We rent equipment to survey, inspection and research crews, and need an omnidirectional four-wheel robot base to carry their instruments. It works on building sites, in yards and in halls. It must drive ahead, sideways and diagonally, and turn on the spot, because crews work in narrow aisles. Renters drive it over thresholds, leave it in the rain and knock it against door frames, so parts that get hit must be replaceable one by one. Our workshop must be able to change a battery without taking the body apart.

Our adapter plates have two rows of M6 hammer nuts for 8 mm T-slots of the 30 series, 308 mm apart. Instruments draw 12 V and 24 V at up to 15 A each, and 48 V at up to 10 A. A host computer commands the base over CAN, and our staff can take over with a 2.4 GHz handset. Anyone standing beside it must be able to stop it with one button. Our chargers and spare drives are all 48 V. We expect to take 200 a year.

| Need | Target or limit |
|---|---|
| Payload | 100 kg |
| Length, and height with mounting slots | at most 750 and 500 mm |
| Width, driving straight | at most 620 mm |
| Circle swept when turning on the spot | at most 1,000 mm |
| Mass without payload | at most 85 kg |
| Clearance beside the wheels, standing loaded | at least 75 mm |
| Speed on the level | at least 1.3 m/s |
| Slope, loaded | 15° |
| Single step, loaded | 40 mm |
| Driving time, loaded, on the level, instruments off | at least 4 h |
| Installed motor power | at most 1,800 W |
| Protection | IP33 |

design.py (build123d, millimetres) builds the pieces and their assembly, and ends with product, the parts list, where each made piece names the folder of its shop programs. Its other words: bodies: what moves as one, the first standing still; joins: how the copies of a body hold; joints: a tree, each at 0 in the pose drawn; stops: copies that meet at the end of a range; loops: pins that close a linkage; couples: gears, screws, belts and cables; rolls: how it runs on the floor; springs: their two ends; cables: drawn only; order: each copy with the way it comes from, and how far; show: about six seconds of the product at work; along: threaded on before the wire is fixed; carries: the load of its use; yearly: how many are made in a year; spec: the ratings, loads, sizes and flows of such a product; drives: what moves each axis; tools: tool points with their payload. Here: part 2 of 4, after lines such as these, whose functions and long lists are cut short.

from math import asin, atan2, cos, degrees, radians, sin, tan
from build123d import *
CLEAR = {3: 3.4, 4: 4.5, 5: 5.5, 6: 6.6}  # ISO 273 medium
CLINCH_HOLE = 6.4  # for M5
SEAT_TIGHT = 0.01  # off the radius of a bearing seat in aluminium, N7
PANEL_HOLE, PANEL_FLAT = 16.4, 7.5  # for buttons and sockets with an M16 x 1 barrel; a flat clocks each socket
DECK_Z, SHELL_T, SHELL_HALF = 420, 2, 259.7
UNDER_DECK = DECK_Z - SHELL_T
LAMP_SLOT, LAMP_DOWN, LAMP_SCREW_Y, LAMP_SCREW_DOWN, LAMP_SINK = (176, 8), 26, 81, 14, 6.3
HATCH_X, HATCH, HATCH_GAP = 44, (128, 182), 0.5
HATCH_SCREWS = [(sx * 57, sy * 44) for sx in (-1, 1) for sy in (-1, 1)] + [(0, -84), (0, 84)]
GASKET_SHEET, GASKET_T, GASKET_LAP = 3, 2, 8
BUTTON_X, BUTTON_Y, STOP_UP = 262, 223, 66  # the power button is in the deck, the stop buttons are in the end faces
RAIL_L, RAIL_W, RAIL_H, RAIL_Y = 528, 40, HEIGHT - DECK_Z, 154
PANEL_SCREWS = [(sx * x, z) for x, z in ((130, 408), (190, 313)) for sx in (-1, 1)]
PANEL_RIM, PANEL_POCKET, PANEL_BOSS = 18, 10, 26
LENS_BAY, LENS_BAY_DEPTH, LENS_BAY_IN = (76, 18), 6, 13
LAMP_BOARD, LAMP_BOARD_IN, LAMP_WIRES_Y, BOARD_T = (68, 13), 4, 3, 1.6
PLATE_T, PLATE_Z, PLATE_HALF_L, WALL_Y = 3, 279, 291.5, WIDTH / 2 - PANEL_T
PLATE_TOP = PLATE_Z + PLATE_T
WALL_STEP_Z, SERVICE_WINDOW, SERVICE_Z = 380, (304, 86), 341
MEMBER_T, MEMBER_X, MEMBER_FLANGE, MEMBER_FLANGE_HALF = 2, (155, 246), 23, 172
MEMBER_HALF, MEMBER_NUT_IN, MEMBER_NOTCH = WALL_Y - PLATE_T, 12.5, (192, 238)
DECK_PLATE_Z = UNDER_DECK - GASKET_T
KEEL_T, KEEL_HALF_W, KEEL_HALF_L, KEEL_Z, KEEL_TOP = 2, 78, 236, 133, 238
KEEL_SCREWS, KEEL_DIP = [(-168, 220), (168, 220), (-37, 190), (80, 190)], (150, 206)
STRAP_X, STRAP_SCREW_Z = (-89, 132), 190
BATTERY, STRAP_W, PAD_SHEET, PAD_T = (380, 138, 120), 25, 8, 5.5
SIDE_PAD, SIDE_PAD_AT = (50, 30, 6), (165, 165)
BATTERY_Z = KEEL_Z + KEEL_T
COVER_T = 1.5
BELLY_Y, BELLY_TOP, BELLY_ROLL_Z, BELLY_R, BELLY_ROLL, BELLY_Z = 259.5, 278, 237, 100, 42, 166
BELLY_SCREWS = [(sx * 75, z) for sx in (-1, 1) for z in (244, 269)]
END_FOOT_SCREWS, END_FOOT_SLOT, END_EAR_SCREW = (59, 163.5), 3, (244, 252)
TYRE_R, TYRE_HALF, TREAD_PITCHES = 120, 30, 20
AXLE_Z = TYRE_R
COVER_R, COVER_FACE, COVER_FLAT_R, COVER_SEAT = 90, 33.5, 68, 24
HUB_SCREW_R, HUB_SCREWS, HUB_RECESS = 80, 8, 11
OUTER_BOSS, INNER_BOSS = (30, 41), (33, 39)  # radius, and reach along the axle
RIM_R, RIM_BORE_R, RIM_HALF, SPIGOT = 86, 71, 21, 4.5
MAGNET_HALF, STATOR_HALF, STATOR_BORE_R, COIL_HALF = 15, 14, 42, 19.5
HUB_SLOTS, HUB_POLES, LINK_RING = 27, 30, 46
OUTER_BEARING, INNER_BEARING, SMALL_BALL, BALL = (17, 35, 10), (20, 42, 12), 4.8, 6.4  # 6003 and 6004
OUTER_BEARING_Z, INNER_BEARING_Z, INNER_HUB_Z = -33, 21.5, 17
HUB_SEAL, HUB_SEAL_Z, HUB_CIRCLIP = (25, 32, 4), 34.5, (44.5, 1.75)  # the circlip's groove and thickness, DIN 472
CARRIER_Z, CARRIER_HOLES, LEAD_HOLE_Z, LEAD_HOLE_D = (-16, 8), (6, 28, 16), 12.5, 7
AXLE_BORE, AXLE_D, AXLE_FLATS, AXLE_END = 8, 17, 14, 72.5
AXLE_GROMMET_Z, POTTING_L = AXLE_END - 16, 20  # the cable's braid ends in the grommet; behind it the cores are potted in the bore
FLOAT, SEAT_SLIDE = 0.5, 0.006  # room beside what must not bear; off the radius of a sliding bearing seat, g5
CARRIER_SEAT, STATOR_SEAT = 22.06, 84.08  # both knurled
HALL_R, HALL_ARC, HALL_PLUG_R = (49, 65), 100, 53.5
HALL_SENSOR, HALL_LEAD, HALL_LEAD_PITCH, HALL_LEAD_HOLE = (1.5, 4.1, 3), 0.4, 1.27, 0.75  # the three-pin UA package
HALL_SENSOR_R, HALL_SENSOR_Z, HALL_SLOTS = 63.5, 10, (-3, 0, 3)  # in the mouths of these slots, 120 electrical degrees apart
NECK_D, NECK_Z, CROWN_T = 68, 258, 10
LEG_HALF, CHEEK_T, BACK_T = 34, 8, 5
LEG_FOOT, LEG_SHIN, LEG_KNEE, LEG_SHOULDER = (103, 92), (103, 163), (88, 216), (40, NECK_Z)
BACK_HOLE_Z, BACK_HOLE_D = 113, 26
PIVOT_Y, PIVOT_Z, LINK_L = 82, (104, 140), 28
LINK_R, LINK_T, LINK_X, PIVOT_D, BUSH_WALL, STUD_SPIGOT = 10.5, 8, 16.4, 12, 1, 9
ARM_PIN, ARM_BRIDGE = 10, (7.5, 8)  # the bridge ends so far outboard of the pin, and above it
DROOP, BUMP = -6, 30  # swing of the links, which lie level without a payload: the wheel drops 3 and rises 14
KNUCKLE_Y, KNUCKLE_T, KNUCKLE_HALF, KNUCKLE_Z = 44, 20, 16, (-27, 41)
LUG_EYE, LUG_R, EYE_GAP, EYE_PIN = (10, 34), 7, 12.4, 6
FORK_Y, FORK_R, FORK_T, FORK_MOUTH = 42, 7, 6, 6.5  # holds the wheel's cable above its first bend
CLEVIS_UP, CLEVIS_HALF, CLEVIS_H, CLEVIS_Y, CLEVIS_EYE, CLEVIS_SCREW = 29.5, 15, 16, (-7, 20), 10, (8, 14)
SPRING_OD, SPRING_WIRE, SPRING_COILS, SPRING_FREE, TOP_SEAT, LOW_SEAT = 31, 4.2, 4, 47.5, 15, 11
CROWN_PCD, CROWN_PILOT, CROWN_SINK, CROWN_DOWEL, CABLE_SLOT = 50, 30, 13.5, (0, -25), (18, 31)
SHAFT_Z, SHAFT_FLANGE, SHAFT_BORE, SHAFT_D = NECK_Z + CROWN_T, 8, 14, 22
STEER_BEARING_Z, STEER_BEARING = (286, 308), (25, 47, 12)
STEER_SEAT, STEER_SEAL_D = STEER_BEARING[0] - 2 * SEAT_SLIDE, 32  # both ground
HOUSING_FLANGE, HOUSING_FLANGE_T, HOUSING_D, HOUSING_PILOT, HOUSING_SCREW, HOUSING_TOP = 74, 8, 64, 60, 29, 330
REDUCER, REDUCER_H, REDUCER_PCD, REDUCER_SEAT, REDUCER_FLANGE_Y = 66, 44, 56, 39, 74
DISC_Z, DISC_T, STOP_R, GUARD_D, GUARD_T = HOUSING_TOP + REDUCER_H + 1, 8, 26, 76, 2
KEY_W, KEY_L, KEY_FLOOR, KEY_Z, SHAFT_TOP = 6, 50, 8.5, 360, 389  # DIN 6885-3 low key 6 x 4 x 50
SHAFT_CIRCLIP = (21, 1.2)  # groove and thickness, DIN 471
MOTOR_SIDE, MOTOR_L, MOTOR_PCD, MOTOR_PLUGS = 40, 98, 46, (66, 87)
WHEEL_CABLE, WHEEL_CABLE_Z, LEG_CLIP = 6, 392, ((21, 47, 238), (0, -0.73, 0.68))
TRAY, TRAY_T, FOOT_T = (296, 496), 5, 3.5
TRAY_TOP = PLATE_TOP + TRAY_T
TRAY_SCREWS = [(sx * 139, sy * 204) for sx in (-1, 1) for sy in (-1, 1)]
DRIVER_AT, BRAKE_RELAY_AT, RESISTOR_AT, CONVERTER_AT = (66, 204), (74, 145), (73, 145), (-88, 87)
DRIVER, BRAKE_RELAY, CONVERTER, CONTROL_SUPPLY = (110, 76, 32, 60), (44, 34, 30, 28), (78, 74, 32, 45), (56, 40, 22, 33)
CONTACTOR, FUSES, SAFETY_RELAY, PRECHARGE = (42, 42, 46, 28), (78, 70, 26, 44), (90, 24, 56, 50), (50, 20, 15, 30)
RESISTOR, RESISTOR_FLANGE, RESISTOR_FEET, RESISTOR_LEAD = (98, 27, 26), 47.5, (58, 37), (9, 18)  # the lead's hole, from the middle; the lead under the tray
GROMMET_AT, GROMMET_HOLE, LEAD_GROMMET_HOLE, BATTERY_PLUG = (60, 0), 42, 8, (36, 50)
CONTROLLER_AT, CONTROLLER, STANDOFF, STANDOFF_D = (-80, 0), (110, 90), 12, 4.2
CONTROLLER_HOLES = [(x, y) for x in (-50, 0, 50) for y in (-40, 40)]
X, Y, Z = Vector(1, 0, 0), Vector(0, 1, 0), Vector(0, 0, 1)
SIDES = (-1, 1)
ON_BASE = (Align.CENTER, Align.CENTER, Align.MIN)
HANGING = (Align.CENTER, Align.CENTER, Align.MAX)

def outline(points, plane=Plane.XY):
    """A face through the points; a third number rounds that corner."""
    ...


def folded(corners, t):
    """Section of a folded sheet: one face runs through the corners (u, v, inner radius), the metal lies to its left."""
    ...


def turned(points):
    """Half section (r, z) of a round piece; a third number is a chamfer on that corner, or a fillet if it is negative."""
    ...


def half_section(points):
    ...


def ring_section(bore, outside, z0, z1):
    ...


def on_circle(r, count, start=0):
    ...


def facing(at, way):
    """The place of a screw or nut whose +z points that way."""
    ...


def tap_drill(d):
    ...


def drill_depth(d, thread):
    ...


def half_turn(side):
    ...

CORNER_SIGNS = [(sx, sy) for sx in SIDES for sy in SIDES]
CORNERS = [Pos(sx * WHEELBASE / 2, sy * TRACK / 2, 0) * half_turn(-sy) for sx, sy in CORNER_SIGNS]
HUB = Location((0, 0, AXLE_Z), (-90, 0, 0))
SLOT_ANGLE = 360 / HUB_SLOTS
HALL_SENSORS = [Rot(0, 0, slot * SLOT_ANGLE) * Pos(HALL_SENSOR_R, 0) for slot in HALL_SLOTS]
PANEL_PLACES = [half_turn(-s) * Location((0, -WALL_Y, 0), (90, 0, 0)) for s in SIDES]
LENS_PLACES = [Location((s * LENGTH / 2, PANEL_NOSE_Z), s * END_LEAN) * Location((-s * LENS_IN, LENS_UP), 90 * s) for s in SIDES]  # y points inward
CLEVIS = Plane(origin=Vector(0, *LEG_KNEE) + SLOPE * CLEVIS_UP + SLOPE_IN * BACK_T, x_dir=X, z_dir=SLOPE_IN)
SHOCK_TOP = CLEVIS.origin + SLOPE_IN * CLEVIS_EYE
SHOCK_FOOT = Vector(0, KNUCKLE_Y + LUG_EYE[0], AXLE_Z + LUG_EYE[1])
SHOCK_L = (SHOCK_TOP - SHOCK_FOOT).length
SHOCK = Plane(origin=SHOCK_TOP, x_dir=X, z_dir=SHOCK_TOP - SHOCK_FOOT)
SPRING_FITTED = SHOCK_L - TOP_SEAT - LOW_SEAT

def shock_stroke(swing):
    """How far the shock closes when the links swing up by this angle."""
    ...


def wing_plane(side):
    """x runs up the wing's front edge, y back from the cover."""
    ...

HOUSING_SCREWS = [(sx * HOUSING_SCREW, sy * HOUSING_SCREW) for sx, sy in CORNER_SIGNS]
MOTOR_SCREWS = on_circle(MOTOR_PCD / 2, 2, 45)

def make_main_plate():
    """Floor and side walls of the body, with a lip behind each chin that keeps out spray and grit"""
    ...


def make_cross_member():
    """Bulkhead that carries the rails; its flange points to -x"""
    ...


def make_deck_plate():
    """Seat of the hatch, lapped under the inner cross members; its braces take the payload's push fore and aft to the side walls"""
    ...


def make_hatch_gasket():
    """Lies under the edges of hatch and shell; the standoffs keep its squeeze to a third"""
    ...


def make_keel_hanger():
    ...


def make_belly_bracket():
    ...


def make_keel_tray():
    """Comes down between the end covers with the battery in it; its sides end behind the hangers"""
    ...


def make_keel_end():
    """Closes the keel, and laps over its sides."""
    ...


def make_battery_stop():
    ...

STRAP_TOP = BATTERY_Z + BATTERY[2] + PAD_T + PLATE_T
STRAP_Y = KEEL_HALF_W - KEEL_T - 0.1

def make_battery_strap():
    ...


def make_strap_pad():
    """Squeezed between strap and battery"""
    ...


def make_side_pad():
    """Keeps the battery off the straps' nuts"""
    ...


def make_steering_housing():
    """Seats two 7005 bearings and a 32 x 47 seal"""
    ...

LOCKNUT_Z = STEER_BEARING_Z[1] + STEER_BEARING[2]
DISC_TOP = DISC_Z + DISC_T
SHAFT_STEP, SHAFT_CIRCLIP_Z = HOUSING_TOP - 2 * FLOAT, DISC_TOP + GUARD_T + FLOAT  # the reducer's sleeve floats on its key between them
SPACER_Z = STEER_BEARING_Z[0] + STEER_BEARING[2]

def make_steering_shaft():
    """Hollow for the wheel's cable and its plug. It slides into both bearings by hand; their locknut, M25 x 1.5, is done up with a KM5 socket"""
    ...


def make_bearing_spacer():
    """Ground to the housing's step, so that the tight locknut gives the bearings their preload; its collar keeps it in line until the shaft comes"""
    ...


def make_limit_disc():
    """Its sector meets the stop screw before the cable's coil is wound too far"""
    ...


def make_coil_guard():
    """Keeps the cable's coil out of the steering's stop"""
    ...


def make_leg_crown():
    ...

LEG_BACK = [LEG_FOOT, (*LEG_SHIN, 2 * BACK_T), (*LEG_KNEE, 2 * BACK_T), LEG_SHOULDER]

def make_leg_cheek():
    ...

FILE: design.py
CLEVIS_SCREWS = [CLEVIS.location * Location((s * CLEVIS_SCREW[0], CLEVIS_SCREW[1], -BACK_T), (180, 0, 0)) for s in SIDES]


def make_leg_back():
    with BuildPart() as back:
        extrude(outline(folded(LEG_BACK, BACK_T), Plane.YZ), amount=LEG_HALF - CHEEK_T, both=True)
        with Locations(facing((0, LEG_FOOT[0], BACK_HOLE_Z), Y)):
            Hole(BACK_HOLE_D / 2, BACK_T + 1)
        with Locations(CLEVIS_SCREWS):
            Hole(CLEAR[5] / 2, BACK_T + 1)
    return back.part


LINK_FACE, BUSH_D, ARM_BUSH_D = LINK_X + LINK_T, PIVOT_D + 2 * BUSH_WALL, ARM_PIN + 2 * BUSH_WALL


def make_link():
    """Above the axle, one on each side of the knuckle"""
    with BuildPart() as link:
        with BuildSketch():
            SlotCenterToCenter(LINK_L, 2 * LINK_R)
        extrude(amount=LINK_T)
        with Locations([(s * LINK_L / 2, 0, LINK_T) for s in SIDES]):
            CounterSinkHole(BUSH_D / 2, BUSH_D / 2 + 0.4, counter_sink_angle=90)
    return link.part


ARM_SEATS, ARM_FILLET = [(0, ARM_BUSH_D), (-LINK_L, BUSH_D)], 3.5


def make_lower_arm():
    """Both lower links in one piece: their hollow bridge takes the motor's torque, so that no bush is cocked. The origin is on the pin"""
    with BuildPart() as arm:
        with BuildSketch(Plane.YZ):
            with Locations((-LINK_L / 2, 0)):
                SlotCenterToCenter(LINK_L, 2 * LINK_R)
        extrude(amount=LINK_FACE, both=True)
        with BuildSketch():
            with Locations((0, -ARM_BRIDGE[0])):
                RectangleRounded(2 * LINK_X, 2 * LINK_L, ARM_FILLET, align=(Align.CENTER, Align.MAX))
        extrude(amount=LINK_R, both=True, mode=Mode.SUBTRACT)
        with Locations((0, 0, ARM_BRIDGE[1])):
            Box(2 * LINK_X, 2 * LINK_L, LINK_R, align=ON_BASE, mode=Mode.SUBTRACT)
        for y, d in ARM_SEATS:
            with Locations([facing((s * LINK_FACE, y, 0), X * s) for s in SIDES]):
                CounterSinkHole(d / 2, d / 2 + 0.4, counter_sink_angle=90)
    return arm.part


ARM_PIN_HALF, ARM_PIN_SEAT, ARM_PIN_THREAD = LEG_HALF + 0.2, 7, 16


def arm_pin_profile():
    journal, seat, end = ARM_PIN / 2 - 0.02, ARM_PIN / 2 + 0.015, ARM_PIN_HALF
    return turned([(0, -end), (journal, -end, 0.5), (journal, end - ARM_PIN_SEAT), (seat, end - ARM_PIN_SEAT), (seat, end, 0.3), (0, end)])


def make_arm_pin():
    """Its thick end is pressed into one cheek. It is longer than the leg is wide, so its screws don't draw the cheeks together"""
    with BuildPart() as pin:
        revolve(half_section(arm_pin_profile()), Axis.Z)
        with Locations([facing(Z * s * ARM_PIN_HALF, Z * s) for s in SIDES]):
            CounterBoreHole(tap_drill(6) / 2, 6 / 2, ARM_PIN_THREAD, drill_depth(6, ARM_PIN_THREAD))
    return pin.part


STUD_JOURNAL = LEG_HALF - CHEEK_T - KNUCKLE_HALF
STUD_HEAD, STUD_WASHER = 1.5, 2.5  # the head is low, so that the axle nut's corners pass it


def stud_profile():
    """From the cheek's inner face; the spigot is pressed into the cheek."""
    journal, spigot = PIVOT_D / 2 - 0.02, STUD_SPIGOT / 2 + 0.015
    return turned([(3, -STUD_JOURNAL - STUD_HEAD), (8.5, -STUD_JOURNAL - STUD_HEAD, 0.4), (8.5, -STUD_JOURNAL), (journal, -STUD_JOURNAL), (journal, 0, 0.3), (spigot, 0), (spigot, CHEEK_T - 1, 0.5), (3, CHEEK_T - 1)])


def make_pivot_stud():
    """Tapped M6 through"""
    with BuildPart() as stud:
        revolve(half_section(stud_profile()), Axis.Z)
    return stud.part


KNUCKLE_PIVOTS = [(PIVOT_Y - LINK_L - KNUCKLE_Y, z - AXLE_Z) for z in PIVOT_Z]


FORK_TOP = LUG_EYE[1] - LUG_R


def make_knuckle():
    """Holds the axle between the arm and the links, with the shock's eye above their outer pivots; the origin is on the axle, in the outboard face"""
    low, high = KNUCKLE_Z
    with BuildPart() as knuckle:
        with BuildSketch(Plane.XZ):
            with Locations((0, (low + high) / 2)):
                Rectangle(2 * KNUCKLE_HALF, high - low)
            with Locations((0, LUG_EYE[1])):
                Rectangle(EYE_GAP, 2 * LUG_R, mode=Mode.SUBTRACT)
        extrude(amount=-KNUCKLE_T)
        with BuildSketch(Plane.XY.offset(FORK_TOP)):
            Rectangle(2 * FORK_R, FORK_Y + FORK_R, align=(Align.CENTER, Align.MIN))
            with Locations((0, FORK_Y)):
                Circle(AXLE_BORE / 2, mode=Mode.SUBTRACT)
                Rectangle(FORK_MOUTH, FORK_R, align=(Align.CENTER, Align.MIN), mode=Mode.SUBTRACT)
        extrude(amount=-FORK_T)
        with Locations(facing((0, 0, 0), -Y)):
            CounterSinkHole(AXLE_D / 2, AXLE_D / 2 + 0.3, counter_sink_angle=90)
        for (y, z), d in [(p, 10) for p in KNUCKLE_PIVOTS] + [((KNUCKLE_T / 2, 0), 8), (LUG_EYE, EYE_PIN)]:
            with Locations(facing((0, y, z), X)):
                Hole(d / 2)
    return knuckle.part


def make_shock_clevis():
    """Screwed under the leg's shoulder"""
    with BuildPart() as clevis:
        with BuildSketch():
            with Locations((0, sum(CLEVIS_Y) / 2)):
                RectangleRounded(2 * CLEVIS_HALF, CLEVIS_Y[1] - CLEVIS_Y[0], 2)
            with Locations((0, -3)):
                RectangleRounded(EYE_GAP, 26, 3.5, mode=Mode.SUBTRACT)
            with Locations([(s * CLEVIS_SCREW[0], CLEVIS_SCREW[1]) for s in SIDES]):
                Circle(5 / 2, mode=Mode.SUBTRACT)
        extrude(amount=CLEVIS_H)
        with Locations(facing((0, 0, CLEVIS_EYE), X)):
            Hole(EYE_PIN / 2)
    return clevis.part


def make_spring():
    with BuildPart() as spring:
        revolve(ring_section(SPRING_OD - 2 * SPRING_WIRE, SPRING_OD, 0, SPRING_FITTED), Axis.Z)
    return spring.part


# ---------------------------------------------------------------- hub motor
SLEEVE_Z, AXLE_STEP = INNER_BEARING_Z + INNER_BEARING[2], OUTER_BEARING_Z + OUTER_BEARING[2] + FLOAT


def axle_profile():
    bore, seat, end = AXLE_BORE / 2, AXLE_D / 2, KNUCKLE_Y + KNUCKLE_T - 1
    return turned([(6, OUTER_BEARING_Z), (seat - SEAT_SLIDE, OUTER_BEARING_Z, 0.5), (seat - SEAT_SLIDE, AXLE_STEP), (CARRIER_SEAT / 2, AXLE_STEP, 0.6), (CARRIER_SEAT / 2, CARRIER_Z[1]), (13, CARRIER_Z[1], 0.3),
                   (13, INNER_BEARING_Z, 0.3), (10 - SEAT_SLIDE, INNER_BEARING_Z), (10 - SEAT_SLIDE, KNUCKLE_Y - FLOAT, 0.3), (seat - 0.015, KNUCKLE_Y - FLOAT), (seat - 0.015, end - 1.5), (6.9, end - 1.5), (6.9, end + 1.5), (8, end + 1.5),
                   (8, AXLE_END, 1), (bore, AXLE_END, 0.5), (bore, OUTER_BEARING_Z + 8), (6, OUTER_BEARING_Z + 8)])


AXLE_FLAT_Z = (KNUCKLE_Y + KNUCKLE_T / 2 - 6, KNUCKLE_Y + KNUCKLE_T / 2 + 6)


def make_axle():
    """Hollow. Its nut, M16 x 1.5, clamps knuckle, sleeve and 6004 against the shoulder, which fixes the wheel both ways; the 6003 floats"""
    with BuildPart() as axle:
        revolve(half_section(axle_profile()), Axis.Z)
        with Locations([(s * (AXLE_FLATS / 2 + 2), 0, sum(AXLE_FLAT_Z) / 2) for s in SIDES]):
            Box(4, AXLE_D, AXLE_FLAT_Z[1] - AXLE_FLAT_Z[0], mode=Mode.SUBTRACT)
        with Locations(facing((0, 0, LEAD_HOLE_Z), X)):
            Cylinder(LEAD_HOLE_D / 2, 20, align=ON_BASE, mode=Mode.SUBTRACT)
    return axle.part


def sleeve_profile():
    length, bore = KNUCKLE_Y - SLEEVE_Z, INNER_BEARING[0] / 2 + 0.01
    return turned([(bore, 0, 0.3), (HUB_SEAL[0] / 2, 0, 0.6), (HUB_SEAL[0] / 2, length), (bore, length)])


def make_seal_sleeve():
    """The axle's seal runs on it"""
    with BuildPart() as sleeve:
        revolve(half_section(sleeve_profile()), Axis.Z)
    return sleeve.part


def carrier_profile():
    low, high = CARRIER_Z
    return turned([(11, low, 0.5), (STATOR_BORE_R + 2.5, low, 0.3), (STATOR_BORE_R + 2.5, -STATOR_HALF), (STATOR_SEAT / 2, -STATOR_HALF), (STATOR_SEAT / 2, high, 1), (11, high, 0.5)])


def make_stator_carrier():
    count, r, d = CARRIER_HOLES
    with BuildPart() as carrier:
        revolve(half_section(carrier_profile()), Axis.Z)
        with PolarLocations(r, count):
            Hole(d / 2)
    return carrier.part


def rim_profile():
    step = -RIM_HALF + SPIGOT + 0.2
    return turned([(RIM_BORE_R, -RIM_HALF, 0.8), (RIM_R, -RIM_HALF, 1), (RIM_R, RIM_HALF, 1), (RIM_BORE_R, RIM_HALF, 0.8), (RIM_BORE_R, -MAGNET_HALF),
                   (RIM_BORE_R - 2.5, -MAGNET_HALF), (RIM_BORE_R - 2.5, step), (RIM_BORE_R, step)])


RIM_THREAD = 12


def make_rim():
    """Knurled under the tyre; the magnet ring seats against its step"""
    with BuildPart() as rim:
        revolve(half_section(rim_profile()), Axis.Z)
        with Locations([facing((x, y, s * RIM_HALF), Z * s) for s in SIDES for x, y in on_circle(HUB_SCREW_R, HUB_SCREWS)]):
            CounterBoreHole(tap_drill(5) / 2, 5 / 2, RIM_THREAD, drill_depth(5, RIM_THREAD))
    return rim.part


SPIGOT_Z, SPIGOT_R = RIM_HALF - SPIGOT, RIM_BORE_R - 0.05
O_RING_Z, O_RING_BORE, O_RING_CORD, O_RING_GROOVE, MAGNET_POCKET = SPIGOT_Z + 2.3, 139.5, 1.5, 2.1, 6.1
O_RING, COVER_WEB = 139, COVER_FACE - 4.5


def cover_rim():
    """What both hub covers share, from the flat of the face round to the web's inside."""
    return [(COVER_FLAT_R, COVER_FACE, -8), (COVER_R, 26.2, -1.5), (COVER_R, RIM_HALF, 0.3), (SPIGOT_R, RIM_HALF),
            (SPIGOT_R, O_RING_Z + O_RING_GROOVE / 2), (O_RING_BORE / 2, O_RING_Z + O_RING_GROOVE / 2), (O_RING_BORE / 2, O_RING_Z - O_RING_GROOVE / 2), (SPIGOT_R, O_RING_Z - O_RING_GROOVE / 2),
            (SPIGOT_R, SPIGOT_Z, 0.5), (66.5, SPIGOT_Z), (65.5, COVER_WEB, -3)]


def outer_cover_profile():
    """+z is outboard."""
    (r, top), seat, bore = OUTER_BOSS, -OUTER_BEARING_Z, OUTER_BEARING[1] / 2 - SEAT_TIGHT
    return turned([(0, top), (r - 0.8, top, -2.5), (r, COVER_FACE, -1.5), *cover_rim(), (24, COVER_WEB, -2), (23.5, seat - 10), (bore, seat - 10, 0.5), (bore, seat),
                   (15, seat), (15, seat + 2), (MAGNET_POCKET / 2, seat + 2), (MAGNET_POCKET / 2, seat + 4), (0, seat + 4)])


HUB_GROOVE_Z = INNER_BEARING_Z - HUB_CIRCLIP[1] - 0.1


def inner_cover_profile():
    (r, top), bore, groove, seal = INNER_BOSS, INNER_BEARING[1] / 2 - SEAT_TIGHT, HUB_CIRCLIP[0] / 2, HUB_SEAL[1] / 2
    return turned([(seal, top, 0.5), (r - 0.8, top, -2.5), (r, COVER_FACE, -1.5), *cover_rim(), (27, COVER_WEB, -2), (26.2, INNER_HUB_Z), (bore, INNER_HUB_Z, 0.5),
                   (bore, HUB_GROOVE_Z), (groove, HUB_GROOVE_Z), (groove, INNER_BEARING_Z), (bore, INNER_BEARING_Z), (bore, SLEEVE_Z), (seal, SLEEVE_Z)])


def hub_cover(profile):
    with BuildPart() as cover:
        revolve(half_section(profile), Axis.Z)
        with Locations((0, 0, COVER_FACE)):
            with PolarLocations(HUB_SCREW_R, HUB_SCREWS):
                CounterBoreHole(CLEAR[5] / 2, HUB_RECESS / 2, COVER_FACE - COVER_SEAT)
    return cover.part


def make_outer_cover():
    return hub_cover(outer_cover_profile())


def make_inner_cover():
    return hub_cover(inner_cover_profile())


def make_hall_board():
    """Lies on the coils; its sensors hang from it into the stator's notches, which clock it"""
    with BuildPart() as board:
        revolve(ring_section(2 * HALL_R[0], 2 * HALL_R[1], 0, BOARD_T), Axis.Z, HALL_ARC)
        with Locations([Rot(0, 0, HALL_ARC / 2) * sensor for sensor in HALL_SENSORS]):
            with GridLocations(0, HALL_LEAD_PITCH, 1, 3):
                Hole(HALL_LEAD_HOLE / 2)
    return board.part


def make_controller_board():
    with BuildPart() as board:
        with BuildSketch():
            RectangleRounded(*CONTROLLER, 3)
            with Locations(CONTROLLER_HOLES):
                Circle(3.2 / 2, mode=Mode.SUBTRACT)
        extrude(amount=BOARD_T)
    return board.part


# ---------------------------------------------------------------- bought: running gear
CROWN_R, GROOVE_W, GROOVE_DEPTH, TYRE_STRETCH = 35.5, 1.4, 1.8, 2.5
# grooves of one pitch on one half of the tread: (degrees round the wheel, degrees over the crown)
TREAD = [[(0, 2), (10, 14), (18, 29), (22.5, 50)], [(19.5, 28), (23, 20), (25, 13.5)], [(9.5, 35), (12, 42), (13.5, 49)]]


def tread_groove(path, side):
    sections = []
    for turn, over in path:
        out = Vector(cos(radians(turn)), sin(radians(turn)), 0)
        normal = out * cos(radians(over)) + Z * side * sin(radians(over))
        sections.append((out * (TYRE_R - CROWN_R) + normal * CROWN_R, normal))
    wires = []
    for k, (at, normal) in enumerate(sections):
        way = sections[min(k + 1, len(path) - 1)][0] - sections[max(k - 1, 0)][0]
        across = normal.cross(way).normalized() * GROOVE_W / 2
        wires.append(Wire.make_polygon([at + across * s + normal * h for s, h in ((-1, -GROOVE_DEPTH), (1, -GROOVE_DEPTH), (1, 2), (-1, 2))]))
    return Solid.make_loft(wires, ruled=True)


def make_tyre():
    """Its bore is at its free size: it is stretched over the rim, and the covers pinch its foot."""
    shoulder = radians(55)
    r, z = TYRE_R - CROWN_R * (1 - cos(shoulder)), CROWN_R * sin(shoulder)
    wall = [(r, z), (104, TYRE_HALF), (101.5, TYRE_HALF), (100.8, z), (COVER_R + 1.5, 26.5), (COVER_R + 0.4, 25), (COVER_R + 0.4, RIM_HALF + 0.5), (RIM_R - TYRE_STRETCH, RIM_HALF + 0.5)]
    with BuildPart() as tyre:
        with BuildSketch(Plane.XZ):
            with BuildLine():
                Polyline(wall + [(u, -v) for u, v in reversed(wall)])
                ThreePointArc((r, -z), (TYRE_R, 0), (r, z))
            make_face()
        revolve(axis=Axis.Z)
        pitch = 360 / TREAD_PITCHES
        add([tread_groove([(turn + pitch * (k + (side > 0) / 2), over) for turn, over in path], side) for side in SIDES for k in range(TREAD_PITCHES) for path in TREAD], mode=Mode.SUBTRACT)
    return tyre.part


def make_hub_stator():
    """Three slots' mouths are notched for the Hall sensors"""
    with BuildPart() as core:
        with BuildSketch():
            Circle(47)
            with PolarLocations(0, HUB_SLOTS, SLOT_ANGLE / 2):
                Polygon((45, -3), (61.5, -3), (62.2, -6.2), (64.1, -6.2), (64.1, 6.2), (62.2, 6.2), (61.5, 3), (45, 3), align=None)
            Circle(STATOR_BORE_R, mode=Mode.SUBTRACT)
            with Locations([sensor * Pos(-HALL_SENSOR[0] / 2, 0) for sensor in HALL_SENSORS]):
                Rectangle(2 * HALL_SENSOR[0], HALL_SENSOR[1] + 0.2, align=(Align.MIN, Align.CENTER), mode=Mode.SUBTRACT)
        extrude(amount=STATOR_HALF, both=True)
        chamfer(core.edges().filter_by(GeomType.CIRCLE).group_by(SortBy.RADIUS)[0], 0.4)
    return core.part


def make_hub_winding():
    with BuildPart() as coil:
        with BuildSketch(Plane.YZ.offset(48.5)):
            RectangleRounded(10.8, 2 * COIL_HALF, 3.5)
            Rectangle(6, 2 * STATOR_HALF, mode=Mode.SUBTRACT)
        extrude(amount=12.5)
    with BuildPart() as winding:
        revolve(ring_section(2 * LINK_RING, 2 * LINK_RING + 8, STATOR_HALF + 0.5, STATOR_HALF + 3), Axis.Z)  # the phases' links
        with PolarLocations(0, HUB_SLOTS, SLOT_ANGLE / 2):
            add(coil.part)
    return winding.part


def make_hall_sensor():
    """Its face looks along +x, at the magnets; its leads are clipped 1 above the board"""
    with BuildPart() as sensor:
        Box(*HALL_SENSOR, align=ON_BASE)
        chamfer(sensor.edges().filter_by(Axis.Z).group_by(Axis.X)[-1], 0.7)
        with GridLocations(0, HALL_LEAD_PITCH, 1, 3):
            Box(HALL_LEAD, HALL_LEAD, COIL_HALF + BOARD_T + 1 - HALL_SENSOR_Z, align=ON_BASE)
    return sensor.part


def make_hub_rotor():
    """Steel ring with its magnets"""
    with BuildPart() as rotor:
        with BuildSketch():
            Circle(RIM_BORE_R - 0.05)
            Circle(68, mode=Mode.SUBTRACT)
            with PolarLocations(66.7, HUB_POLES):
                Rectangle(3.4, 12.4)
        extrude(amount=MAGNET_HALF, both=True)
        chamfer(rotor.edges().filter_by(GeomType.CIRCLE).group_by(SortBy.RADIUS)[-1], 0.5)
    return rotor.part


def make_ring(bore, outside, width, edge=0):
    with BuildPart() as ring:
        revolve(ring_section(bore, outside, 0, width), Axis.Z)
        if edge:
            chamfer(ring.edges().filter_by(GeomType.CIRCLE), edge)
    return ring.part


def make_bearing_ring(bore, outside, width, ball, outer):
    pitch = (bore + outside) / 2
    land = pitch - 0.65 * ball
    with BuildPart() as ring:
        revolve(ring_section(*((land + 0.2, outside) if outer else (bore, land)), 0, width), Axis.Z)
        chamfer(ring.edges().filter_by(GeomType.CIRCLE), 0.3)
        with Locations((0, 0, width / 2)):
            Torus(pitch / 2, ball / 2 - 0.03 * outer, mode=Mode.ADD if outer else Mode.SUBTRACT)
    return ring.part


def make_circlip(bore, outside, t):
    with BuildPart() as clip:
        revolve(ring_section(bore, outside, 0, t), Axis.Z, 340)
    return clip.part


def make_o_ring():
    with BuildPart() as ring:
        Torus((O_RING + O_RING_CORD) / 2, O_RING_CORD / 2)
    return ring.part


def make_bush(d):
    """Flanged; the link's outer face is at z = 0."""
    bore, seat, flange = d / 2 + 0.01, d / 2 + BUSH_WALL + 0.02, d / 2 + 4
    with BuildPart() as bush:
        revolve(half_section([(bore, -8.3), (seat, -8.3), (seat, 0), (flange, 0), (flange, 1.5), (bore, 1.5)]), Axis.Z)
    return bush.part


PISTON_Z, PISTON_T, EYE_D, EYE_W = -32, 5, 13, 12
DAMPER_D, DAMPER_THREAD, RING_T = 20, (-10, -17), 4  # the ring can add 2 of preload, so the bump stop comes before the spring is solid


def make_damper():
    """Hangs from its eye."""
    top, low, r = PISTON_Z + PISTON_T + shock_stroke(BUMP), PISTON_Z + shock_stroke(DROOP), DAMPER_D / 2
    with BuildPart() as damper:
        revolve(half_section([(0, -4), (5, -4), (5, DAMPER_THREAD[0]), (r, DAMPER_THREAD[0]), (r, low - 6), (3.53, low - 6), (3.53, low), (7, low), (7, top), (0, top)]), Axis.Z)
        Cylinder(EYE_D / 2, EYE_W, rotation=(0, 90, 0))
        Cylinder(EYE_PIN / 2 + 0.03, EYE_W, rotation=(0, 90, 0), mode=Mode.SUBTRACT)
    return damper.part


def make_damper_rod():
    """With its piston, spring seat and eye, which is at the origin."""
    piston = SHOCK_L + PISTON_Z
    with BuildPart() as rod:
        revolve(half_section([(0, 4), (5, 4), (5, LOW_SEAT - 3), (15.5, LOW_SEAT - 2), (15.5, LOW_SEAT), (10.8, LOW_SEAT), (10.8, LOW_SEAT + 2), (3.5, LOW_SEAT + 2),
                              (3.5, piston), (6.97, piston), (6.97, piston + PISTON_T), (0, piston + PISTON_T)]), Axis.Z)
        Cylinder(EYE_D / 2, EYE_W, rotation=(0, 90, 0))
        Cylinder(EYE_PIN / 2 + 0.03, EYE_W, rotation=(0, 90, 0), mode=Mode.SUBTRACT)
    return rod.part


def make_slotted_nut(d, face, outside, height):
    """Locknut or preload ring."""
    with BuildPart() as nut:
        revolve(half_section(turned([(d / 2, 0), (face / 2, 0), (outside / 2, (outside - face) / 2 * tan(radians(30))), (outside / 2, height, 0.6), (d / 2, height)])), Axis.Z)
        with PolarLocations(outside / 2, 4):
            Box(3, 4, height, align=ON_BASE, mode=Mode.SUBTRACT)
    return nut.part


def make_key():
    with BuildPart() as key:
        with BuildSketch(Plane.YZ):
            SlotOverall(KEY_L, KEY_W, rotation=90)
        extrude(amount=4)
    return key.part


INPUT = Plane(origin=(0, REDUCER_FLANGE_Y, REDUCER_H / 2), x_dir=X, z_dir=Y)
INPUT_SCREW = facing((0, -7.2, -16), -Y)  # bears on the flat of the motor's shaft


def make_reducer_case():
    """A planetary stage in the snout, a bevel stage round the hollow output"""
    with BuildPart() as case:
        with BuildSketch():
            RectangleRounded(REDUCER, REDUCER, 10)
        extrude(amount=REDUCER_H)
        revolve(ring_section(40, STEER_BEARING[1] - 0.08, -2, 0), Axis.Z)
        with Locations(INPUT):
            Cylinder(21, REDUCER_FLANGE_Y - REDUCER / 2, align=HANGING)
            Box(MOTOR_SIDE + 2, MOTOR_SIDE + 2, 10, align=HANGING)
            CounterBoreHole(7.05, 15.02, 3, REDUCER_FLANGE_Y - 10)
            with Locations(MOTOR_SCREWS):
                Hole(4 / 2, 9)
            with Locations(INPUT_SCREW * Pos(0, 0, -2)):
                Cylinder(3, 20, align=ON_BASE, mode=Mode.SUBTRACT)
            with Locations((0, 0, -16)):
                Cylinder(8, 8, mode=Mode.SUBTRACT)
        Hole(17.05)
        revolve(ring_section(30, 44.4, 6.8, 14.2), Axis.Z, mode=Mode.SUBTRACT)
        with Locations([(x, y, REDUCER_H) for x, y in on_circle(REDUCER_PCD / 2, 4, 45)]):
            CounterBoreHole(CLEAR[4] / 2, 4, REDUCER_H - REDUCER_SEAT)
        with Locations((0, -STOP_R, REDUCER_H)):
            Hole(5 / 2, 12)
    return case.part


def make_reducer_output():
    with BuildPart() as sleeve:
        revolve(half_section([(SHAFT_D / 2, 0), (17, 0), (17, 7), (22, 7), (22, 14), (17, 14), (17, REDUCER_H + 1), (SHAFT_D / 2, REDUCER_H + 1)]), Axis.Z)
        Box(KEY_FLOOR + 4.2, KEY_W, REDUCER_H + 1, align=(Align.MIN, Align.CENTER, Align.MIN), mode=Mode.SUBTRACT)
    return sleeve.part


def make_reducer_input():
    with BuildPart() as shaft:
        revolve(half_section([(0, 17.5 - REDUCER_FLANGE_Y), (7, 17.5 - REDUCER_FLANGE_Y), (7, -4), (4.01, -4), (4.01, -26), (0, -26)]), Axis.Z)
        with Locations(INPUT_SCREW):
            Cylinder(4 / 2, 5, align=HANGING, mode=Mode.SUBTRACT)
    return shaft.part

def make_steering_motor():
    """40 mm servo flange at z = 0; the absolute encoder is in the rear cap"""
    with BuildPart() as motor:
        with BuildSketch():
            RectangleRounded(MOTOR_SIDE, MOTOR_SIDE, 2)
        extrude(amount=6)
        with BuildSketch(Plane.XY.offset(6)) as body:
            Rectangle(MOTOR_SIDE, MOTOR_SIDE)
            chamfer(body.vertices(), 13.5)
        extrude(amount=MOTOR_L - 28)
        with Locations((0, 0, MOTOR_L - 22)):
            Cylinder(19, 22, align=ON_BASE)
        Cylinder(15, 2.5, align=HANGING)
        with Locations([(0, -MOTOR_SIDE / 2 - 2, z) for z in MOTOR_PLUGS]):
            Box(12, 10, 14)  # power and encoder plugs
        with Locations(MOTOR_SCREWS):
            Hole(CLEAR[4] / 2, 6)
        revolve(half_section([(0, -3), (4.05, -3), (4.05, 11.8), (10.3, 11.8), (10.3, 62.2), (4.05, 62.2), (4.05, 85), (0, 85)]), Axis.Z, mode=Mode.SUBTRACT)
    return motor.part


def make_steering_rotor():
    with BuildPart() as rotor:
        revolve(half_section([(0, -25), (4, -25), (4, 12), (10, 12), (10, 62), (4, 62), (4, 84), (0, 84)]), Axis.Z)
        with Locations((0, -4.2, -16)):
            Box(8, 2, 18, mode=Mode.SUBTRACT)
    return rotor.part


# ---------------------------------------------------------------- bought: electrics
PLUG_H, PLUG_NOSE = 8, 6
# sockets on top of the units: x, y, length and width; the drivers' round one for the wheel is at WHEEL_SOCKET
DRIVER_PLUGS = {"bus in": (-38, -28, 22, 10), "bus out": (38, -28, 22, 10),
                **{what: (21 * k, 28, 18, 10) for k, what in enumerate(("chopper", "supply", "brake", "steering", "encoder"), -2)}}
WHEEL_SOCKET = (0, -28, DRIVER[2] + PLUG_H)
BRAKE_RELAY_PLUGS = {"driver": (0, 10, 26, 10)}
CONVERTER_PLUGS = {"in": (22, 28, 20, 10), "out": (22, -28, 20, 10)}
CONTROL_SUPPLY_PLUGS = {"in": (20, 0, 10, 16), "controller": (-20, 10, 10, 12), "relay": (-20, -10, 10, 12)}
FUSES_PLUGS = {"standing": (0, -26, 76, 12), "switched": (0, 26, 76, 12), "inlet": (0, 0, 44, 14)}
SAFETY_RELAY_PLUGS = {what: (12.5 * k, 0, 11, 14) for k, what in enumerate(("enable", "mirror", "controller", "resistor", "precharge", "button", "supply"), -3)}
PRECHARGE_PLUGS = {"in": (-18, 0, 5, 5), "out": (18, 0, 5, 5)}
CONTACTOR_STUD, RECEIVER, RECEIVER_LEAD = 11, (26, 46, 14), 10  # the lead leaves so far below the middle


def make_battery():
    with BuildPart() as battery:
        Box(*BATTERY, align=ON_BASE)
        fillet(battery.edges().filter_by(Axis.X), 4)
        with Locations((*GROMMET_AT, BATTERY[2])):  # keyed socket: both poles, CAN and the remote input
            Cylinder(BATTERY_PLUG[0] / 2, PLUG_H, align=ON_BASE)
            Cylinder(30 / 2, PLUG_H, align=ON_BASE, mode=Mode.SUBTRACT)
    return battery.part


def make_round_plug(d, length, nose):
    """Its screw lock draws the nose into the socket; the contacts and their key are left out"""
    with BuildPart() as plug:
        revolve(half_section(turned([(0, -PLUG_NOSE), (nose / 2, -PLUG_NOSE, 0.5), (nose / 2, 0), (d / 2, 0), (d / 2, length, 2), (0, length)])), Axis.Z)
    return plug.part


def make_module(unit, plugs, fins=0):
    """A cased unit on a base with two M4 holes, its plugs on top."""
    *size, feet = unit
    with BuildPart() as module:
        Box(2 * feet + 10, size[1], FOOT_T, align=ON_BASE)
        Box(*size, align=ON_BASE)
        if fins:
            with Locations((0, 0, size[2])):
                with GridLocations(size[0] / (fins + 1), 0, fins, 1):
                    Box(3, size[1] / 3, 6, mode=Mode.SUBTRACT)
        for x, y, length, width in plugs.values():
            with Locations((x, y, size[2])):
                Box(length, width, PLUG_H, align=ON_BASE)
        with GridLocations(2 * feet, 0, 2, 1):
            Hole(CLEAR[4] / 2)
    return module.part


def make_servo_driver():
    with BuildPart() as driver:
        add(make_module(DRIVER, DRIVER_PLUGS, 9))
        with Locations(WHEEL_SOCKET):
            Cylinder(9, PLUG_H, align=HANGING)
            Hole(12 / 2, PLUG_H)
    return driver.part


def make_contactor():
    d, _, height, feet = CONTACTOR
    with BuildPart() as contactor:
        with BuildSketch():
            SlotCenterToCenter(2 * feet, 14)
        extrude(amount=FOOT_T)
        Cylinder(d / 2, height, align=ON_BASE)
        with Locations([(s * CONTACTOR_STUD, 0, height) for s in SIDES]):
            Cylinder(4, PLUG_H, align=ON_BASE)
        with GridLocations(2 * feet, 0, 2, 1):
            Hole(CLEAR[4] / 2)
    return contactor.part


def make_braking_resistor():
    """The 150 W aluminium-clad case; its lead is potted into one end."""
    with BuildPart() as resistor:
        Box(RESISTOR[0], RESISTOR_FLANGE, FOOT_T, align=ON_BASE)
        Box(*RESISTOR, align=ON_BASE)
        with GridLocations(*RESISTOR_FEET, 2, 2):
            Hole(CLEAR[4] / 2)
    return resistor.part


def make_receiver():
    """Sticks in the hollow of the left side panel, in the steel wall's window, so that its antenna sends and hears through plastic"""
    with BuildPart() as receiver:
        Box(*RECEIVER, align=ON_BASE)
        fillet(receiver.edges().filter_by(Axis.Z), 3)
    return receiver.part


def make_grommet(hole, bore):
    r, b, lip = hole / 2, bore / 2, min(hole / 10, 1.5)
    with BuildPart() as grommet:
        revolve(half_section([(b, -2), (r + lip, -2), (r + lip, 0), (r, 0), (r, TRAY_T), (r + 2, TRAY_T), (r + 2, TRAY_T + 2), (b, TRAY_T + 2)]), Axis.Z)
    return grommet.part


def make_leg_clip():
    """Snaps round the cable, which runs along z; its pad sticks to the cheek."""
    pad = LEG_HALF - CHEEK_T - LEG_CLIP[0][0]
    with BuildPart() as clip:
        Cylinder(WHEEL_CABLE / 2 + 1, 6)
        with Locations((pad, 0, 0)):
            Box(1.6, 8, 14, align=(Align.MAX, Align.CENTER, Align.CENTER))
        Cylinder(WHEEL_CABLE / 2, 14, mode=Mode.SUBTRACT)
    return clip.part


def make_edge_clip():
    """Round the cable, which runs along x; its jaws grip the side of the cross member's notch."""
    with BuildPart() as clip:
        with BuildSketch(Plane.YZ):
            Circle(WHEEL_CABLE / 2 + 1.2)
            with Locations((-7.5, -1)):
                Rectangle(9, 7)
            Circle(WHEEL_CABLE / 2, mode=Mode.SUBTRACT)
        extrude(amount=2.5, both=True)
        with Locations((0, DRIVER_AT[1] - WHEEL_SOCKET[1] - MEMBER_NOTCH[1], 0)):
            Box(MEMBER_T, 10, 12, align=(Align.CENTER, Align.MAX, Align.CENTER), mode=Mode.SUBTRACT)
    return clip.part


BARREL = 22


def make_panel_socket(keys):
    with BuildPart() as socket:
        revolve(half_section([(0, -BARREL + 6), (8, -BARREL + 6), (8, 0), (10, 0), (10, 2), (6, 2), (6, -6), (0, -6)]), Axis.Z)
        with Locations((0, 0.2 - PANEL_FLAT, 0)):
            Box(16, 2, BARREL, align=(Align.CENTER, Align.MAX, Align.MAX), mode=Mode.SUBTRACT)
        with Locations([Rot(0, 0, angle) * Pos(5.5, 0, -6) for angle in keys]):
            Box(2, 2, 8, align=ON_BASE)
    return socket.part


def make_stop_button():
    with BuildPart() as button:
        revolve(half_section([(0, -BARREL), (8, -BARREL), (8, 0), (10, 0), (10, 3), (11.5, 4), (15, 11), (15, 14), (12, 16), (0, 16.5)]), Axis.Z)
        with Locations((0, 0, 7)):
            with PolarLocations(16, 8):
                Cylinder(2.5, 12, align=ON_BASE, mode=Mode.SUBTRACT)
    return button.part


def make_power_button():
    with BuildPart() as button:
        revolve(half_section([(0, -BARREL), (8, -BARREL), (8, 0), (9.5, 0), (9.5, 1.5), (8, 2.5), (8, 4), (7, 5), (0, 5)]), Axis.Z)
    return button.part


def make_light_bar():
    """Lies behind the shell's chin."""
    with BuildPart() as bar:
        with BuildSketch(Plane.XY.offset(-SHELL_T)):
            with Locations((0, (LAMP_DOWN + LAMP_SCREW_DOWN) / 2 + 1)):
                RectangleRounded(LAMP_SLOT[0] + 8, 24, 3)
        extrude(amount=-9)
        with BuildSketch():
            with Locations((0, LAMP_DOWN)):
                SlotOverall(LAMP_SLOT[0] - 0.6, LAMP_SLOT[1] - 0.6)
        extrude(amount=-SHELL_T)
        with Locations([(s * LAMP_SCREW_Y, LAMP_SCREW_DOWN, -SHELL_T) for s in SIDES]):
            Hole(3 / 2, 7.5)
    return bar.part


# ---------------------------------------------------------------- bought: fasteners
KEY_SIZE = {3: 2.5, 4: 3, 5: 4, 6: 5, 8: 6}


def make_screw(kind, d, length):
    """ISO 4762 cap, ISO 7380 button, ISO 10642 or ISO 14581 countersunk, ISO 4026 set, or a low-head shoulder screw."""
    r, cap, button = d / 2, {3: 5.5, 4: 7, 5: 8.5, 6: 10}.get(d, 0) / 2, {3: 5.7, 4: 7.6, 5: 9.5, 6: 10.5}.get(d, 0) / 2
    head, key = {
        "cap": ([(r, 0), (cap, 0), (cap, 0.9 * d), (cap - 0.1 * d, d)], KEY_SIZE.get(d)),
        "button": ([(r, 0), (button, 0), (button, 0.08 * d), (0.8 * button, 0.34 * d), (0.45 * button, 0.55 * d)], 0.62 * d),
        "countersunk": ([(r, -0.62 * d), (1.12 * d, 0)], 0.64 * d),
        "small countersunk": ([(r, -0.55 * d), (1.05 * d, 0)], 0.8 * d),
        "set": ([(r, 0)], r),
        "shoulder": ([(r, 0), (PIVOT_D / 2 - 0.02, 0), (PIVOT_D / 2 - 0.02, STUD_JOURNAL), (8.5, STUD_JOURNAL), (8.5, STUD_JOURNAL + 4.5), (8, STUD_JOURNAL + 5)], 6),
    }[kind]
    top = head[-1][1]
    with BuildPart() as screw:
        revolve(half_section([(0, -length), (r - 0.1 * d, -length), (r, 0.1 * d - length), *head, (0, top)]), Axis.Z)
        with BuildSketch(Plane.XY.offset(top)):
            RegularPolygon(key / 2, 6, major_radius=False)
        extrude(amount=-0.4 * d, mode=Mode.SUBTRACT)
    return screw.part


def make_nut(d, flats, height):
    with BuildPart() as nut:
        with BuildSketch():
            RegularPolygon(flats / 2, 6, major_radius=False)
            Circle(d / 2, mode=Mode.SUBTRACT)
        extrude(amount=height)
    return nut.part


def make_clinch_nut():
    d, shank, body = 5, CLINCH_HOLE / 2, 8.7 / 2
    with BuildPart() as nut:
        revolve(half_section([(d / 2, -0.9), (shank, -0.9), (shank, 0), (body, 0), (body, 2), (d / 2, 2)]), Axis.Z)
    return nut.part


def make_knurled_pin(d, length):
    """The knurl, 5 long, is at the end that goes in last."""
    with BuildPart() as pin:
        revolve(half_section(turned([(0, 0), (d / 2, 0, 0.1 * d), (d / 2, length - 5), (d / 2 + 0.04, length - 4.8), (d / 2 + 0.04, length, 0.1 * d), (0, length)])), Axis.Z)
    return pin.part


# ---------------------------------------------------------------- places of the copies
def at_corners(*places):
    return [corner * place for corner in CORNERS for place in places]


def copies(shape, places):
    return [place * shape for place in places]


def on_tray(x, y):
    return Pos(x, y, TRAY_TOP)


FLIP = Rot(180, 0, 0)
TURNS = [half_turn(s) for s in SIDES]
PIVOTS = [(s, z) for z in PIVOT_Z for s in SIDES]
ARM_Z, LINK_Z = PIVOT_Z
WASHERS = [facing((s * (ARM_PIN_HALF if z == ARM_Z else LEG_HALF), PIVOT_Y, z), X * s) for s, z in PIVOTS]
REDUCER_AT = Pos(0, 0, HOUSING_TOP)
MOTOR_AT = REDUCER_AT * INPUT.location
MEMBERS = [turn * Pos(x, 0, 0) for x in MEMBER_X for turn in TURNS]
RAILS = [Pos(0, s * RAIL_Y, DECK_Z) for s in SIDES]
LENSES = [panel * lens for panel in PANEL_PLACES for lens in LENS_PLACES]
LAMP_BOARDS = [lens * Pos(0, LAMP_BOARD_IN, LENS_BAY_DEPTH - 4 - BOARD_T) for lens in LENSES]
WINGS = [wing_plane(1).location, wing_plane(-1).location * Pos(0, 0, -COVER_T)]
POWER_BUTTON = Pos(BUTTON_X, -BUTTON_Y, DECK_Z)
EDGE_CLIPS = [Pos(sx * (MEMBER_X[0] - MEMBER_T / 2), sy * (DRIVER_AT[1] - WHEEL_SOCKET[1]), WHEEL_CABLE_Z) * half_turn(-sy) for sx, sy in CORNER_SIGNS]
CONTROLLER_Z = PLATE_TOP + STANDOFF
RECEIVER_ON = PANEL_PLACES[0] * Pos(0, SERVICE_Z, PANEL_POCKET) * FLIP
HANGER_FACE = KEEL_HALF_W + 0.1 + PLATE_T
EARS = [(turn, s) for turn in TURNS for s in SIDES]
BATTERY_SOCKET = Pos(*GROMMET_AT, BATTERY_Z + BATTERY[2] + PLUG_H)

if __name__ == "__main__":
    m5x8, m5x10, m5x12, m4x8, clinch5 = *[make_screw("cap", 5, length) for length in (8, 10, 12)], make_screw("cap", 4, 8), make_clinch_nut()
    converter, cable_sleeve = make_module(CONVERTER, CONVERTER_PLUGS, 7), make_ring(WHEEL_CABLE, AXLE_BORE + 0.4, 8)
    assembly = Compound(children=[
        make_main_plate(),  # Main plate-1
        *copies(make_cross_member(), MEMBERS),  # Cross member
        make_deck_plate(),  # Deck plate-1
        *copies(make_keel_hanger(), [Pos(0, s * (KEEL_HALF_W + 0.1 + PLATE_T / 2), 0) for s in SIDES]),  # Keel hanger
        *copies(make_belly_bracket(), TURNS),  # Belly bracket
        *copies(clinch5, [Pos(x, y, PLATE_Z) * FLIP for x, y in TRAY_SCREWS]),  # Tray nut
        *copies(clinch5, [panel * Pos(x, z, -PLATE_T) * FLIP for panel in PANEL_PLACES for x, z in PANEL_SCREWS]),  # Wall nut
        *copies(clinch5, [turn * facing((x, BELLY_Y - COVER_T - PLATE_T, z), -Y) for turn in TURNS for x, z in BELLY_SCREWS]),  # Belly nut
        *copies(make_ring(3, STANDOFF_D, MEMBER_T + GASKET_T), [Pos(HATCH_X + x, y, DECK_PLATE_Z - MEMBER_T) for x, y in HATCH_SCREWS]),  # Hatch standoff
        Pos(HATCH_X, 0, DECK_PLATE_Z) * make_hatch_gasket(),  # Hatch gasket-1
        *copies(clinch5, [m * Pos(-MEMBER_NUT_IN, s * RAIL_Y, UNDER_DECK - MEMBER_T) * FLIP for m in MEMBERS for s in SIDES]),  # Rail nut
        make_keel_tray(),  # Keel tray-1
        *copies(make_keel_end(), [turn * Pos(KEEL_HALF_L, 0, 0) for turn in TURNS]),  # Keel end
        *copies(make_battery_stop(), [turn * Pos(BATTERY[0] / 2 + 1, 0, BATTERY_Z) for turn in TURNS]),  # Battery stop
        *copies(clinch5, [facing((x, s * (KEEL_HALF_W - KEEL_T), z), -Y * s) for s in SIDES for x, z in KEEL_SCREWS]),  # Keel nut
        *copies(clinch5, [turn * facing((KEEL_HALF_L, s * END_FOOT_SCREWS[0], END_FOOT_SCREWS[1]), -X) for turn in TURNS for s in SIDES]),  # Keel end nut
        *copies(make_side_pad(), [Plane(origin=(sx * SIDE_PAD_AT[0], sy * (KEEL_HALF_W - KEEL_T), SIDE_PAD_AT[1]), x_dir=X, z_dir=-Y * sy).location for sy in SIDES for sx in SIDES]),  # Side pad
        Pos(0, 0, BATTERY_Z) * make_battery(),  # Battery-1
        *copies(make_battery_strap(), [Pos(x, 0, 0) for x in STRAP_X]),  # Battery strap
        *copies(make_strap_pad(), [Pos(x, 0, STRAP_TOP - PLATE_T) for x in STRAP_X]),  # Strap pad
        *copies(clinch5, [facing((x, s * (STRAP_Y - PLATE_T), STRAP_SCREW_Z), -Y * s) for x in STRAP_X for s in SIDES]),  # Strap nut
        *copies(m5x8, [facing((x, s * HANGER_FACE, z), Y * s) for s in SIDES for x, z in KEEL_SCREWS]),  # Keel screw
        *copies(m5x10, [facing((x, s * HANGER_FACE, STRAP_SCREW_Z), Y * s) for s in SIDES for x in STRAP_X]),  # Strap screw

        *copies(make_steering_housing(), at_corners(Pos(0, 0, PLATE_TOP))),  # Steering housing
        *copies(make_screw("button", 6, 10), at_corners(*[Pos(x, y, PLATE_Z) * FLIP for x, y in HOUSING_SCREWS])),  # Housing screw
        *copies(make_bearing_ring(*STEER_BEARING, BALL, True), at_corners(*[Pos(0, 0, z) for z in STEER_BEARING_Z])),  # Steering bearing outer ring
        *copies(make_bearing_ring(*STEER_BEARING, BALL, False), at_corners(*[Pos(0, 0, z) for z in STEER_BEARING_Z])),  # Steering bearing inner ring
        *copies(make_bearing_spacer(), at_corners(Pos(0, 0, SPACER_Z))),  # Bearing spacer
        *copies(make_ring(STEER_SEAL_D, STEER_BEARING[1] + 0.2, 5), at_corners(Pos(0, 0, PLATE_Z + 0.6))),  # Steering seal
        *copies(make_steering_shaft(), at_corners(Pos(0, 0, SHAFT_Z))),  # Steering shaft
        *copies(make_slotted_nut(25, 32, 38, 7), at_corners(Pos(0, 0, LOCKNUT_Z))),  # Locknut
        *copies(make_key(), at_corners(Pos(KEY_FLOOR, 0, KEY_Z))),  # Key
        *copies(make_reducer_case(), at_corners(REDUCER_AT)),  # Reducer case
        *copies(make_reducer_output(), at_corners(REDUCER_AT)),  # Reducer output
        *copies(make_reducer_input(), at_corners(MOTOR_AT)),  # Reducer input
        *copies(make_screw("cap", 4, 50), at_corners(*[REDUCER_AT * Pos(x, y, REDUCER_SEAT) for x, y in on_circle(REDUCER_PCD / 2, 4, 45)])),  # Reducer screw
        *copies(make_steering_motor(), at_corners(MOTOR_AT)),  # Steering motor
        *copies(make_steering_rotor(), at_corners(MOTOR_AT)),  # Steering rotor
        *copies(make_screw("set", 4, 4), at_corners(MOTOR_AT * INPUT_SCREW)),  # Input set screw
        *copies(make_screw("cap", 4, 12), at_corners(*[MOTOR_AT * Pos(x, y, 6) for x, y in MOTOR_SCREWS])),  # Motor screw
        *copies(make_limit_disc(), at_corners(Pos(0, 0, DISC_Z))),  # Limit disc
        *copies(make_coil_guard(), at_corners(Pos(0, 0, DISC_TOP))),  # Coil guard
        *copies(make_circlip(SHAFT_CIRCLIP[0], 26.6, SHAFT_CIRCLIP[1]), at_corners(Pos(0, 0, SHAFT_CIRCLIP_Z))),  # Shaft circlip
        *copies(make_ring(WHEEL_CABLE, SHAFT_BORE + 0.4, 8), at_corners(Pos(0, 0, SHAFT_TOP - 21))),  # Shaft grommet
        *copies(make_edge_clip(), EDGE_CLIPS),  # Edge clip
        *copies(m5x10, at_corners(REDUCER_AT * Pos(0, -STOP_R, REDUCER_H))),  # Stop screw

        *copies(make_leg_crown(), at_corners(Pos(0, 0, NECK_Z))),  # Leg crown
        *copies(make_leg_cheek(), at_corners(*[Pos(s * (LEG_HALF - CHEEK_T / 2), 0, 0) for s in SIDES])),  # Leg cheek
        *copies(make_leg_back(), CORNERS),  # Leg back
        *copies(make_leg_clip(), at_corners(Plane(origin=LEG_CLIP[0], x_dir=X, z_dir=LEG_CLIP[1]).location)),  # Leg clip
        *copies(make_knurled_pin(5, 14), at_corners(Pos(*CROWN_DOWEL, SHAFT_Z - 7))),  # Crown dowel
        *copies(make_screw("countersunk", 6, 18), at_corners(*[Pos(x, y, NECK_Z) * FLIP for x, y in on_circle(CROWN_PCD / 2, 4, 45)])),  # Crown screw
        *copies(make_lower_arm(), at_corners(Pos(0, PIVOT_Y, ARM_Z))),  # Lower arm
        *copies(make_bush(ARM_PIN), at_corners(*[facing((s * LINK_FACE, PIVOT_Y, ARM_Z), X * s) for s in SIDES])),  # Arm bush
        *copies(make_arm_pin(), at_corners(facing((0, PIVOT_Y, ARM_Z), X))),  # Arm pin
        *copies(make_link(), at_corners(*[Plane(origin=(s * LINK_X, PIVOT_Y - LINK_L / 2, LINK_Z), x_dir=Y, z_dir=X * s).location for s in SIDES])),  # Link
        *copies(make_bush(PIVOT_D), at_corners(*[facing((s * LINK_FACE, PIVOT_Y - out, z), X * s) for s in SIDES for out, z in ((LINK_L, ARM_Z), (LINK_L, LINK_Z), (0, LINK_Z))])),  # Bush
        *copies(make_pivot_stud(), at_corners(*[facing((s * (LEG_HALF - CHEEK_T), PIVOT_Y, LINK_Z), X * s) for s in SIDES])),  # Pivot stud
        *copies(make_ring(6.4, 12, STUD_WASHER, 0.2), at_corners(*WASHERS)),  # Stud washer
        *copies(make_screw("cap", 6, 16), at_corners(*[washer * Pos(0, 0, STUD_WASHER) for washer in WASHERS])),  # Stud screw
        *copies(make_screw("shoulder", 10, 12), at_corners(*[facing((s * KNUCKLE_HALF, PIVOT_Y - LINK_L, z), X * s) for s, z in PIVOTS])),  # Pivot screw
        *copies(make_knuckle(), at_corners(Pos(0, KNUCKLE_Y, AXLE_Z))),  # Knuckle
        *copies(make_screw("set", 8, 8), at_corners(*[facing((s * (AXLE_FLATS / 2 + 8), KNUCKLE_Y + KNUCKLE_T / 2, AXLE_Z), X * s) for s in SIDES])),  # Axle set screw
        *copies(make_nut(16, 24, 8), at_corners(HUB * Pos(0, 0, KNUCKLE_Y + KNUCKLE_T))),  # Axle nut
        *copies(make_shock_clevis(), at_corners(CLEVIS.location)),  # Shock clevis
        *copies(make_screw("button", 5, 16), at_corners(*CLEVIS_SCREWS)),  # Clevis screw
        *copies(make_knurled_pin(EYE_PIN, 24), at_corners(*[facing(eye - X * 12, X) for eye in (SHOCK_TOP, SHOCK_FOOT)])),  # Shock pin
        *copies(make_damper(), at_corners(SHOCK.location)),  # Damper
        *copies(make_damper_rod(), at_corners(SHOCK.location * Pos(0, 0, -SHOCK_L))),  # Damper rod
        *copies(make_slotted_nut(DAMPER_D, 31.5, 33, RING_T), at_corners(SHOCK.location * Pos(0, 0, -TOP_SEAT))),  # Preload ring
        *copies(make_spring(), at_corners(SHOCK.location * Pos(0, 0, LOW_SEAT - SHOCK_L))),  # Spring

        *copies(make_axle(), at_corners(HUB)),  # Axle
        *copies(make_ring(LEAD_HOLE_D - 1, LEAD_HOLE_D + 0.2, 9), at_corners(HUB * facing((4.5, 0, LEAD_HOLE_Z), X))),  # Lead bush
        *copies(make_ring(WHEEL_CABLE, AXLE_BORE, POTTING_L), at_corners(HUB * Pos(0, 0, AXLE_GROMMET_Z - POTTING_L))),  # Axle potting
        *copies(cable_sleeve, at_corners(HUB * Pos(0, 0, AXLE_GROMMET_Z))),  # Axle grommet
        *copies(cable_sleeve, at_corners(Pos(0, KNUCKLE_Y + FORK_Y, AXLE_Z + FORK_TOP - FORK_T - 1))),  # Fork grommet
        *copies(make_stator_carrier(), at_corners(HUB)),  # Stator carrier
        *copies(make_hub_stator(), at_corners(HUB)),  # Hub stator
        *copies(make_hub_winding(), at_corners(HUB)),  # Hub winding
        *copies(make_hall_board(), at_corners(HUB * Location((0, 0, COIL_HALF), -HALL_ARC / 2))),  # Hall board
        *copies(make_hall_sensor(), at_corners(*[HUB * sensor * Pos(0, 0, HALL_SENSOR_Z) for sensor in HALL_SENSORS])),  # Hall sensor
        *copies(make_ring(0, 11.96, 8, 0.3), at_corners(HUB * Pos(0, 0, OUTER_BEARING_Z))),  # Wheel encoder
        *copies(make_ring(0, 6, 3, 0.2), at_corners(HUB * Pos(0, 0, OUTER_BEARING_Z - 4))),  # Encoder magnet
        *copies(make_bearing_ring(*OUTER_BEARING, SMALL_BALL, False), at_corners(HUB * Pos(0, 0, OUTER_BEARING_Z))),  # Outer bearing inner ring
        *copies(make_bearing_ring(*OUTER_BEARING, SMALL_BALL, True), at_corners(HUB * Pos(0, 0, OUTER_BEARING_Z))),  # Outer bearing outer ring
        *copies(make_bearing_ring(*INNER_BEARING, BALL, False), at_corners(HUB * Pos(0, 0, INNER_BEARING_Z))),  # Inner bearing inner ring
        *copies(make_bearing_ring(*INNER_BEARING, BALL, True), at_corners(HUB * Pos(0, 0, INNER_BEARING_Z))),  # Inner bearing outer ring
        *copies(make_circlip(36.3, *HUB_CIRCLIP), at_corners(HUB * Pos(0, 0, INNER_BEARING_Z - HUB_CIRCLIP[1]))),  # Hub circlip
        *copies(make_seal_sleeve(), at_corners(HUB * Pos(0, 0, SLEEVE_Z))),  # Seal sleeve
        *copies(make_ring(HUB_SEAL[0], HUB_SEAL[1] + 0.2, HUB_SEAL[2]), at_corners(HUB * Pos(0, 0, HUB_SEAL_Z))),  # Axle seal
        *copies(make_rim(), at_corners(HUB)),  # Rim
        *copies(make_hub_rotor(), at_corners(HUB)),  # Hub rotor
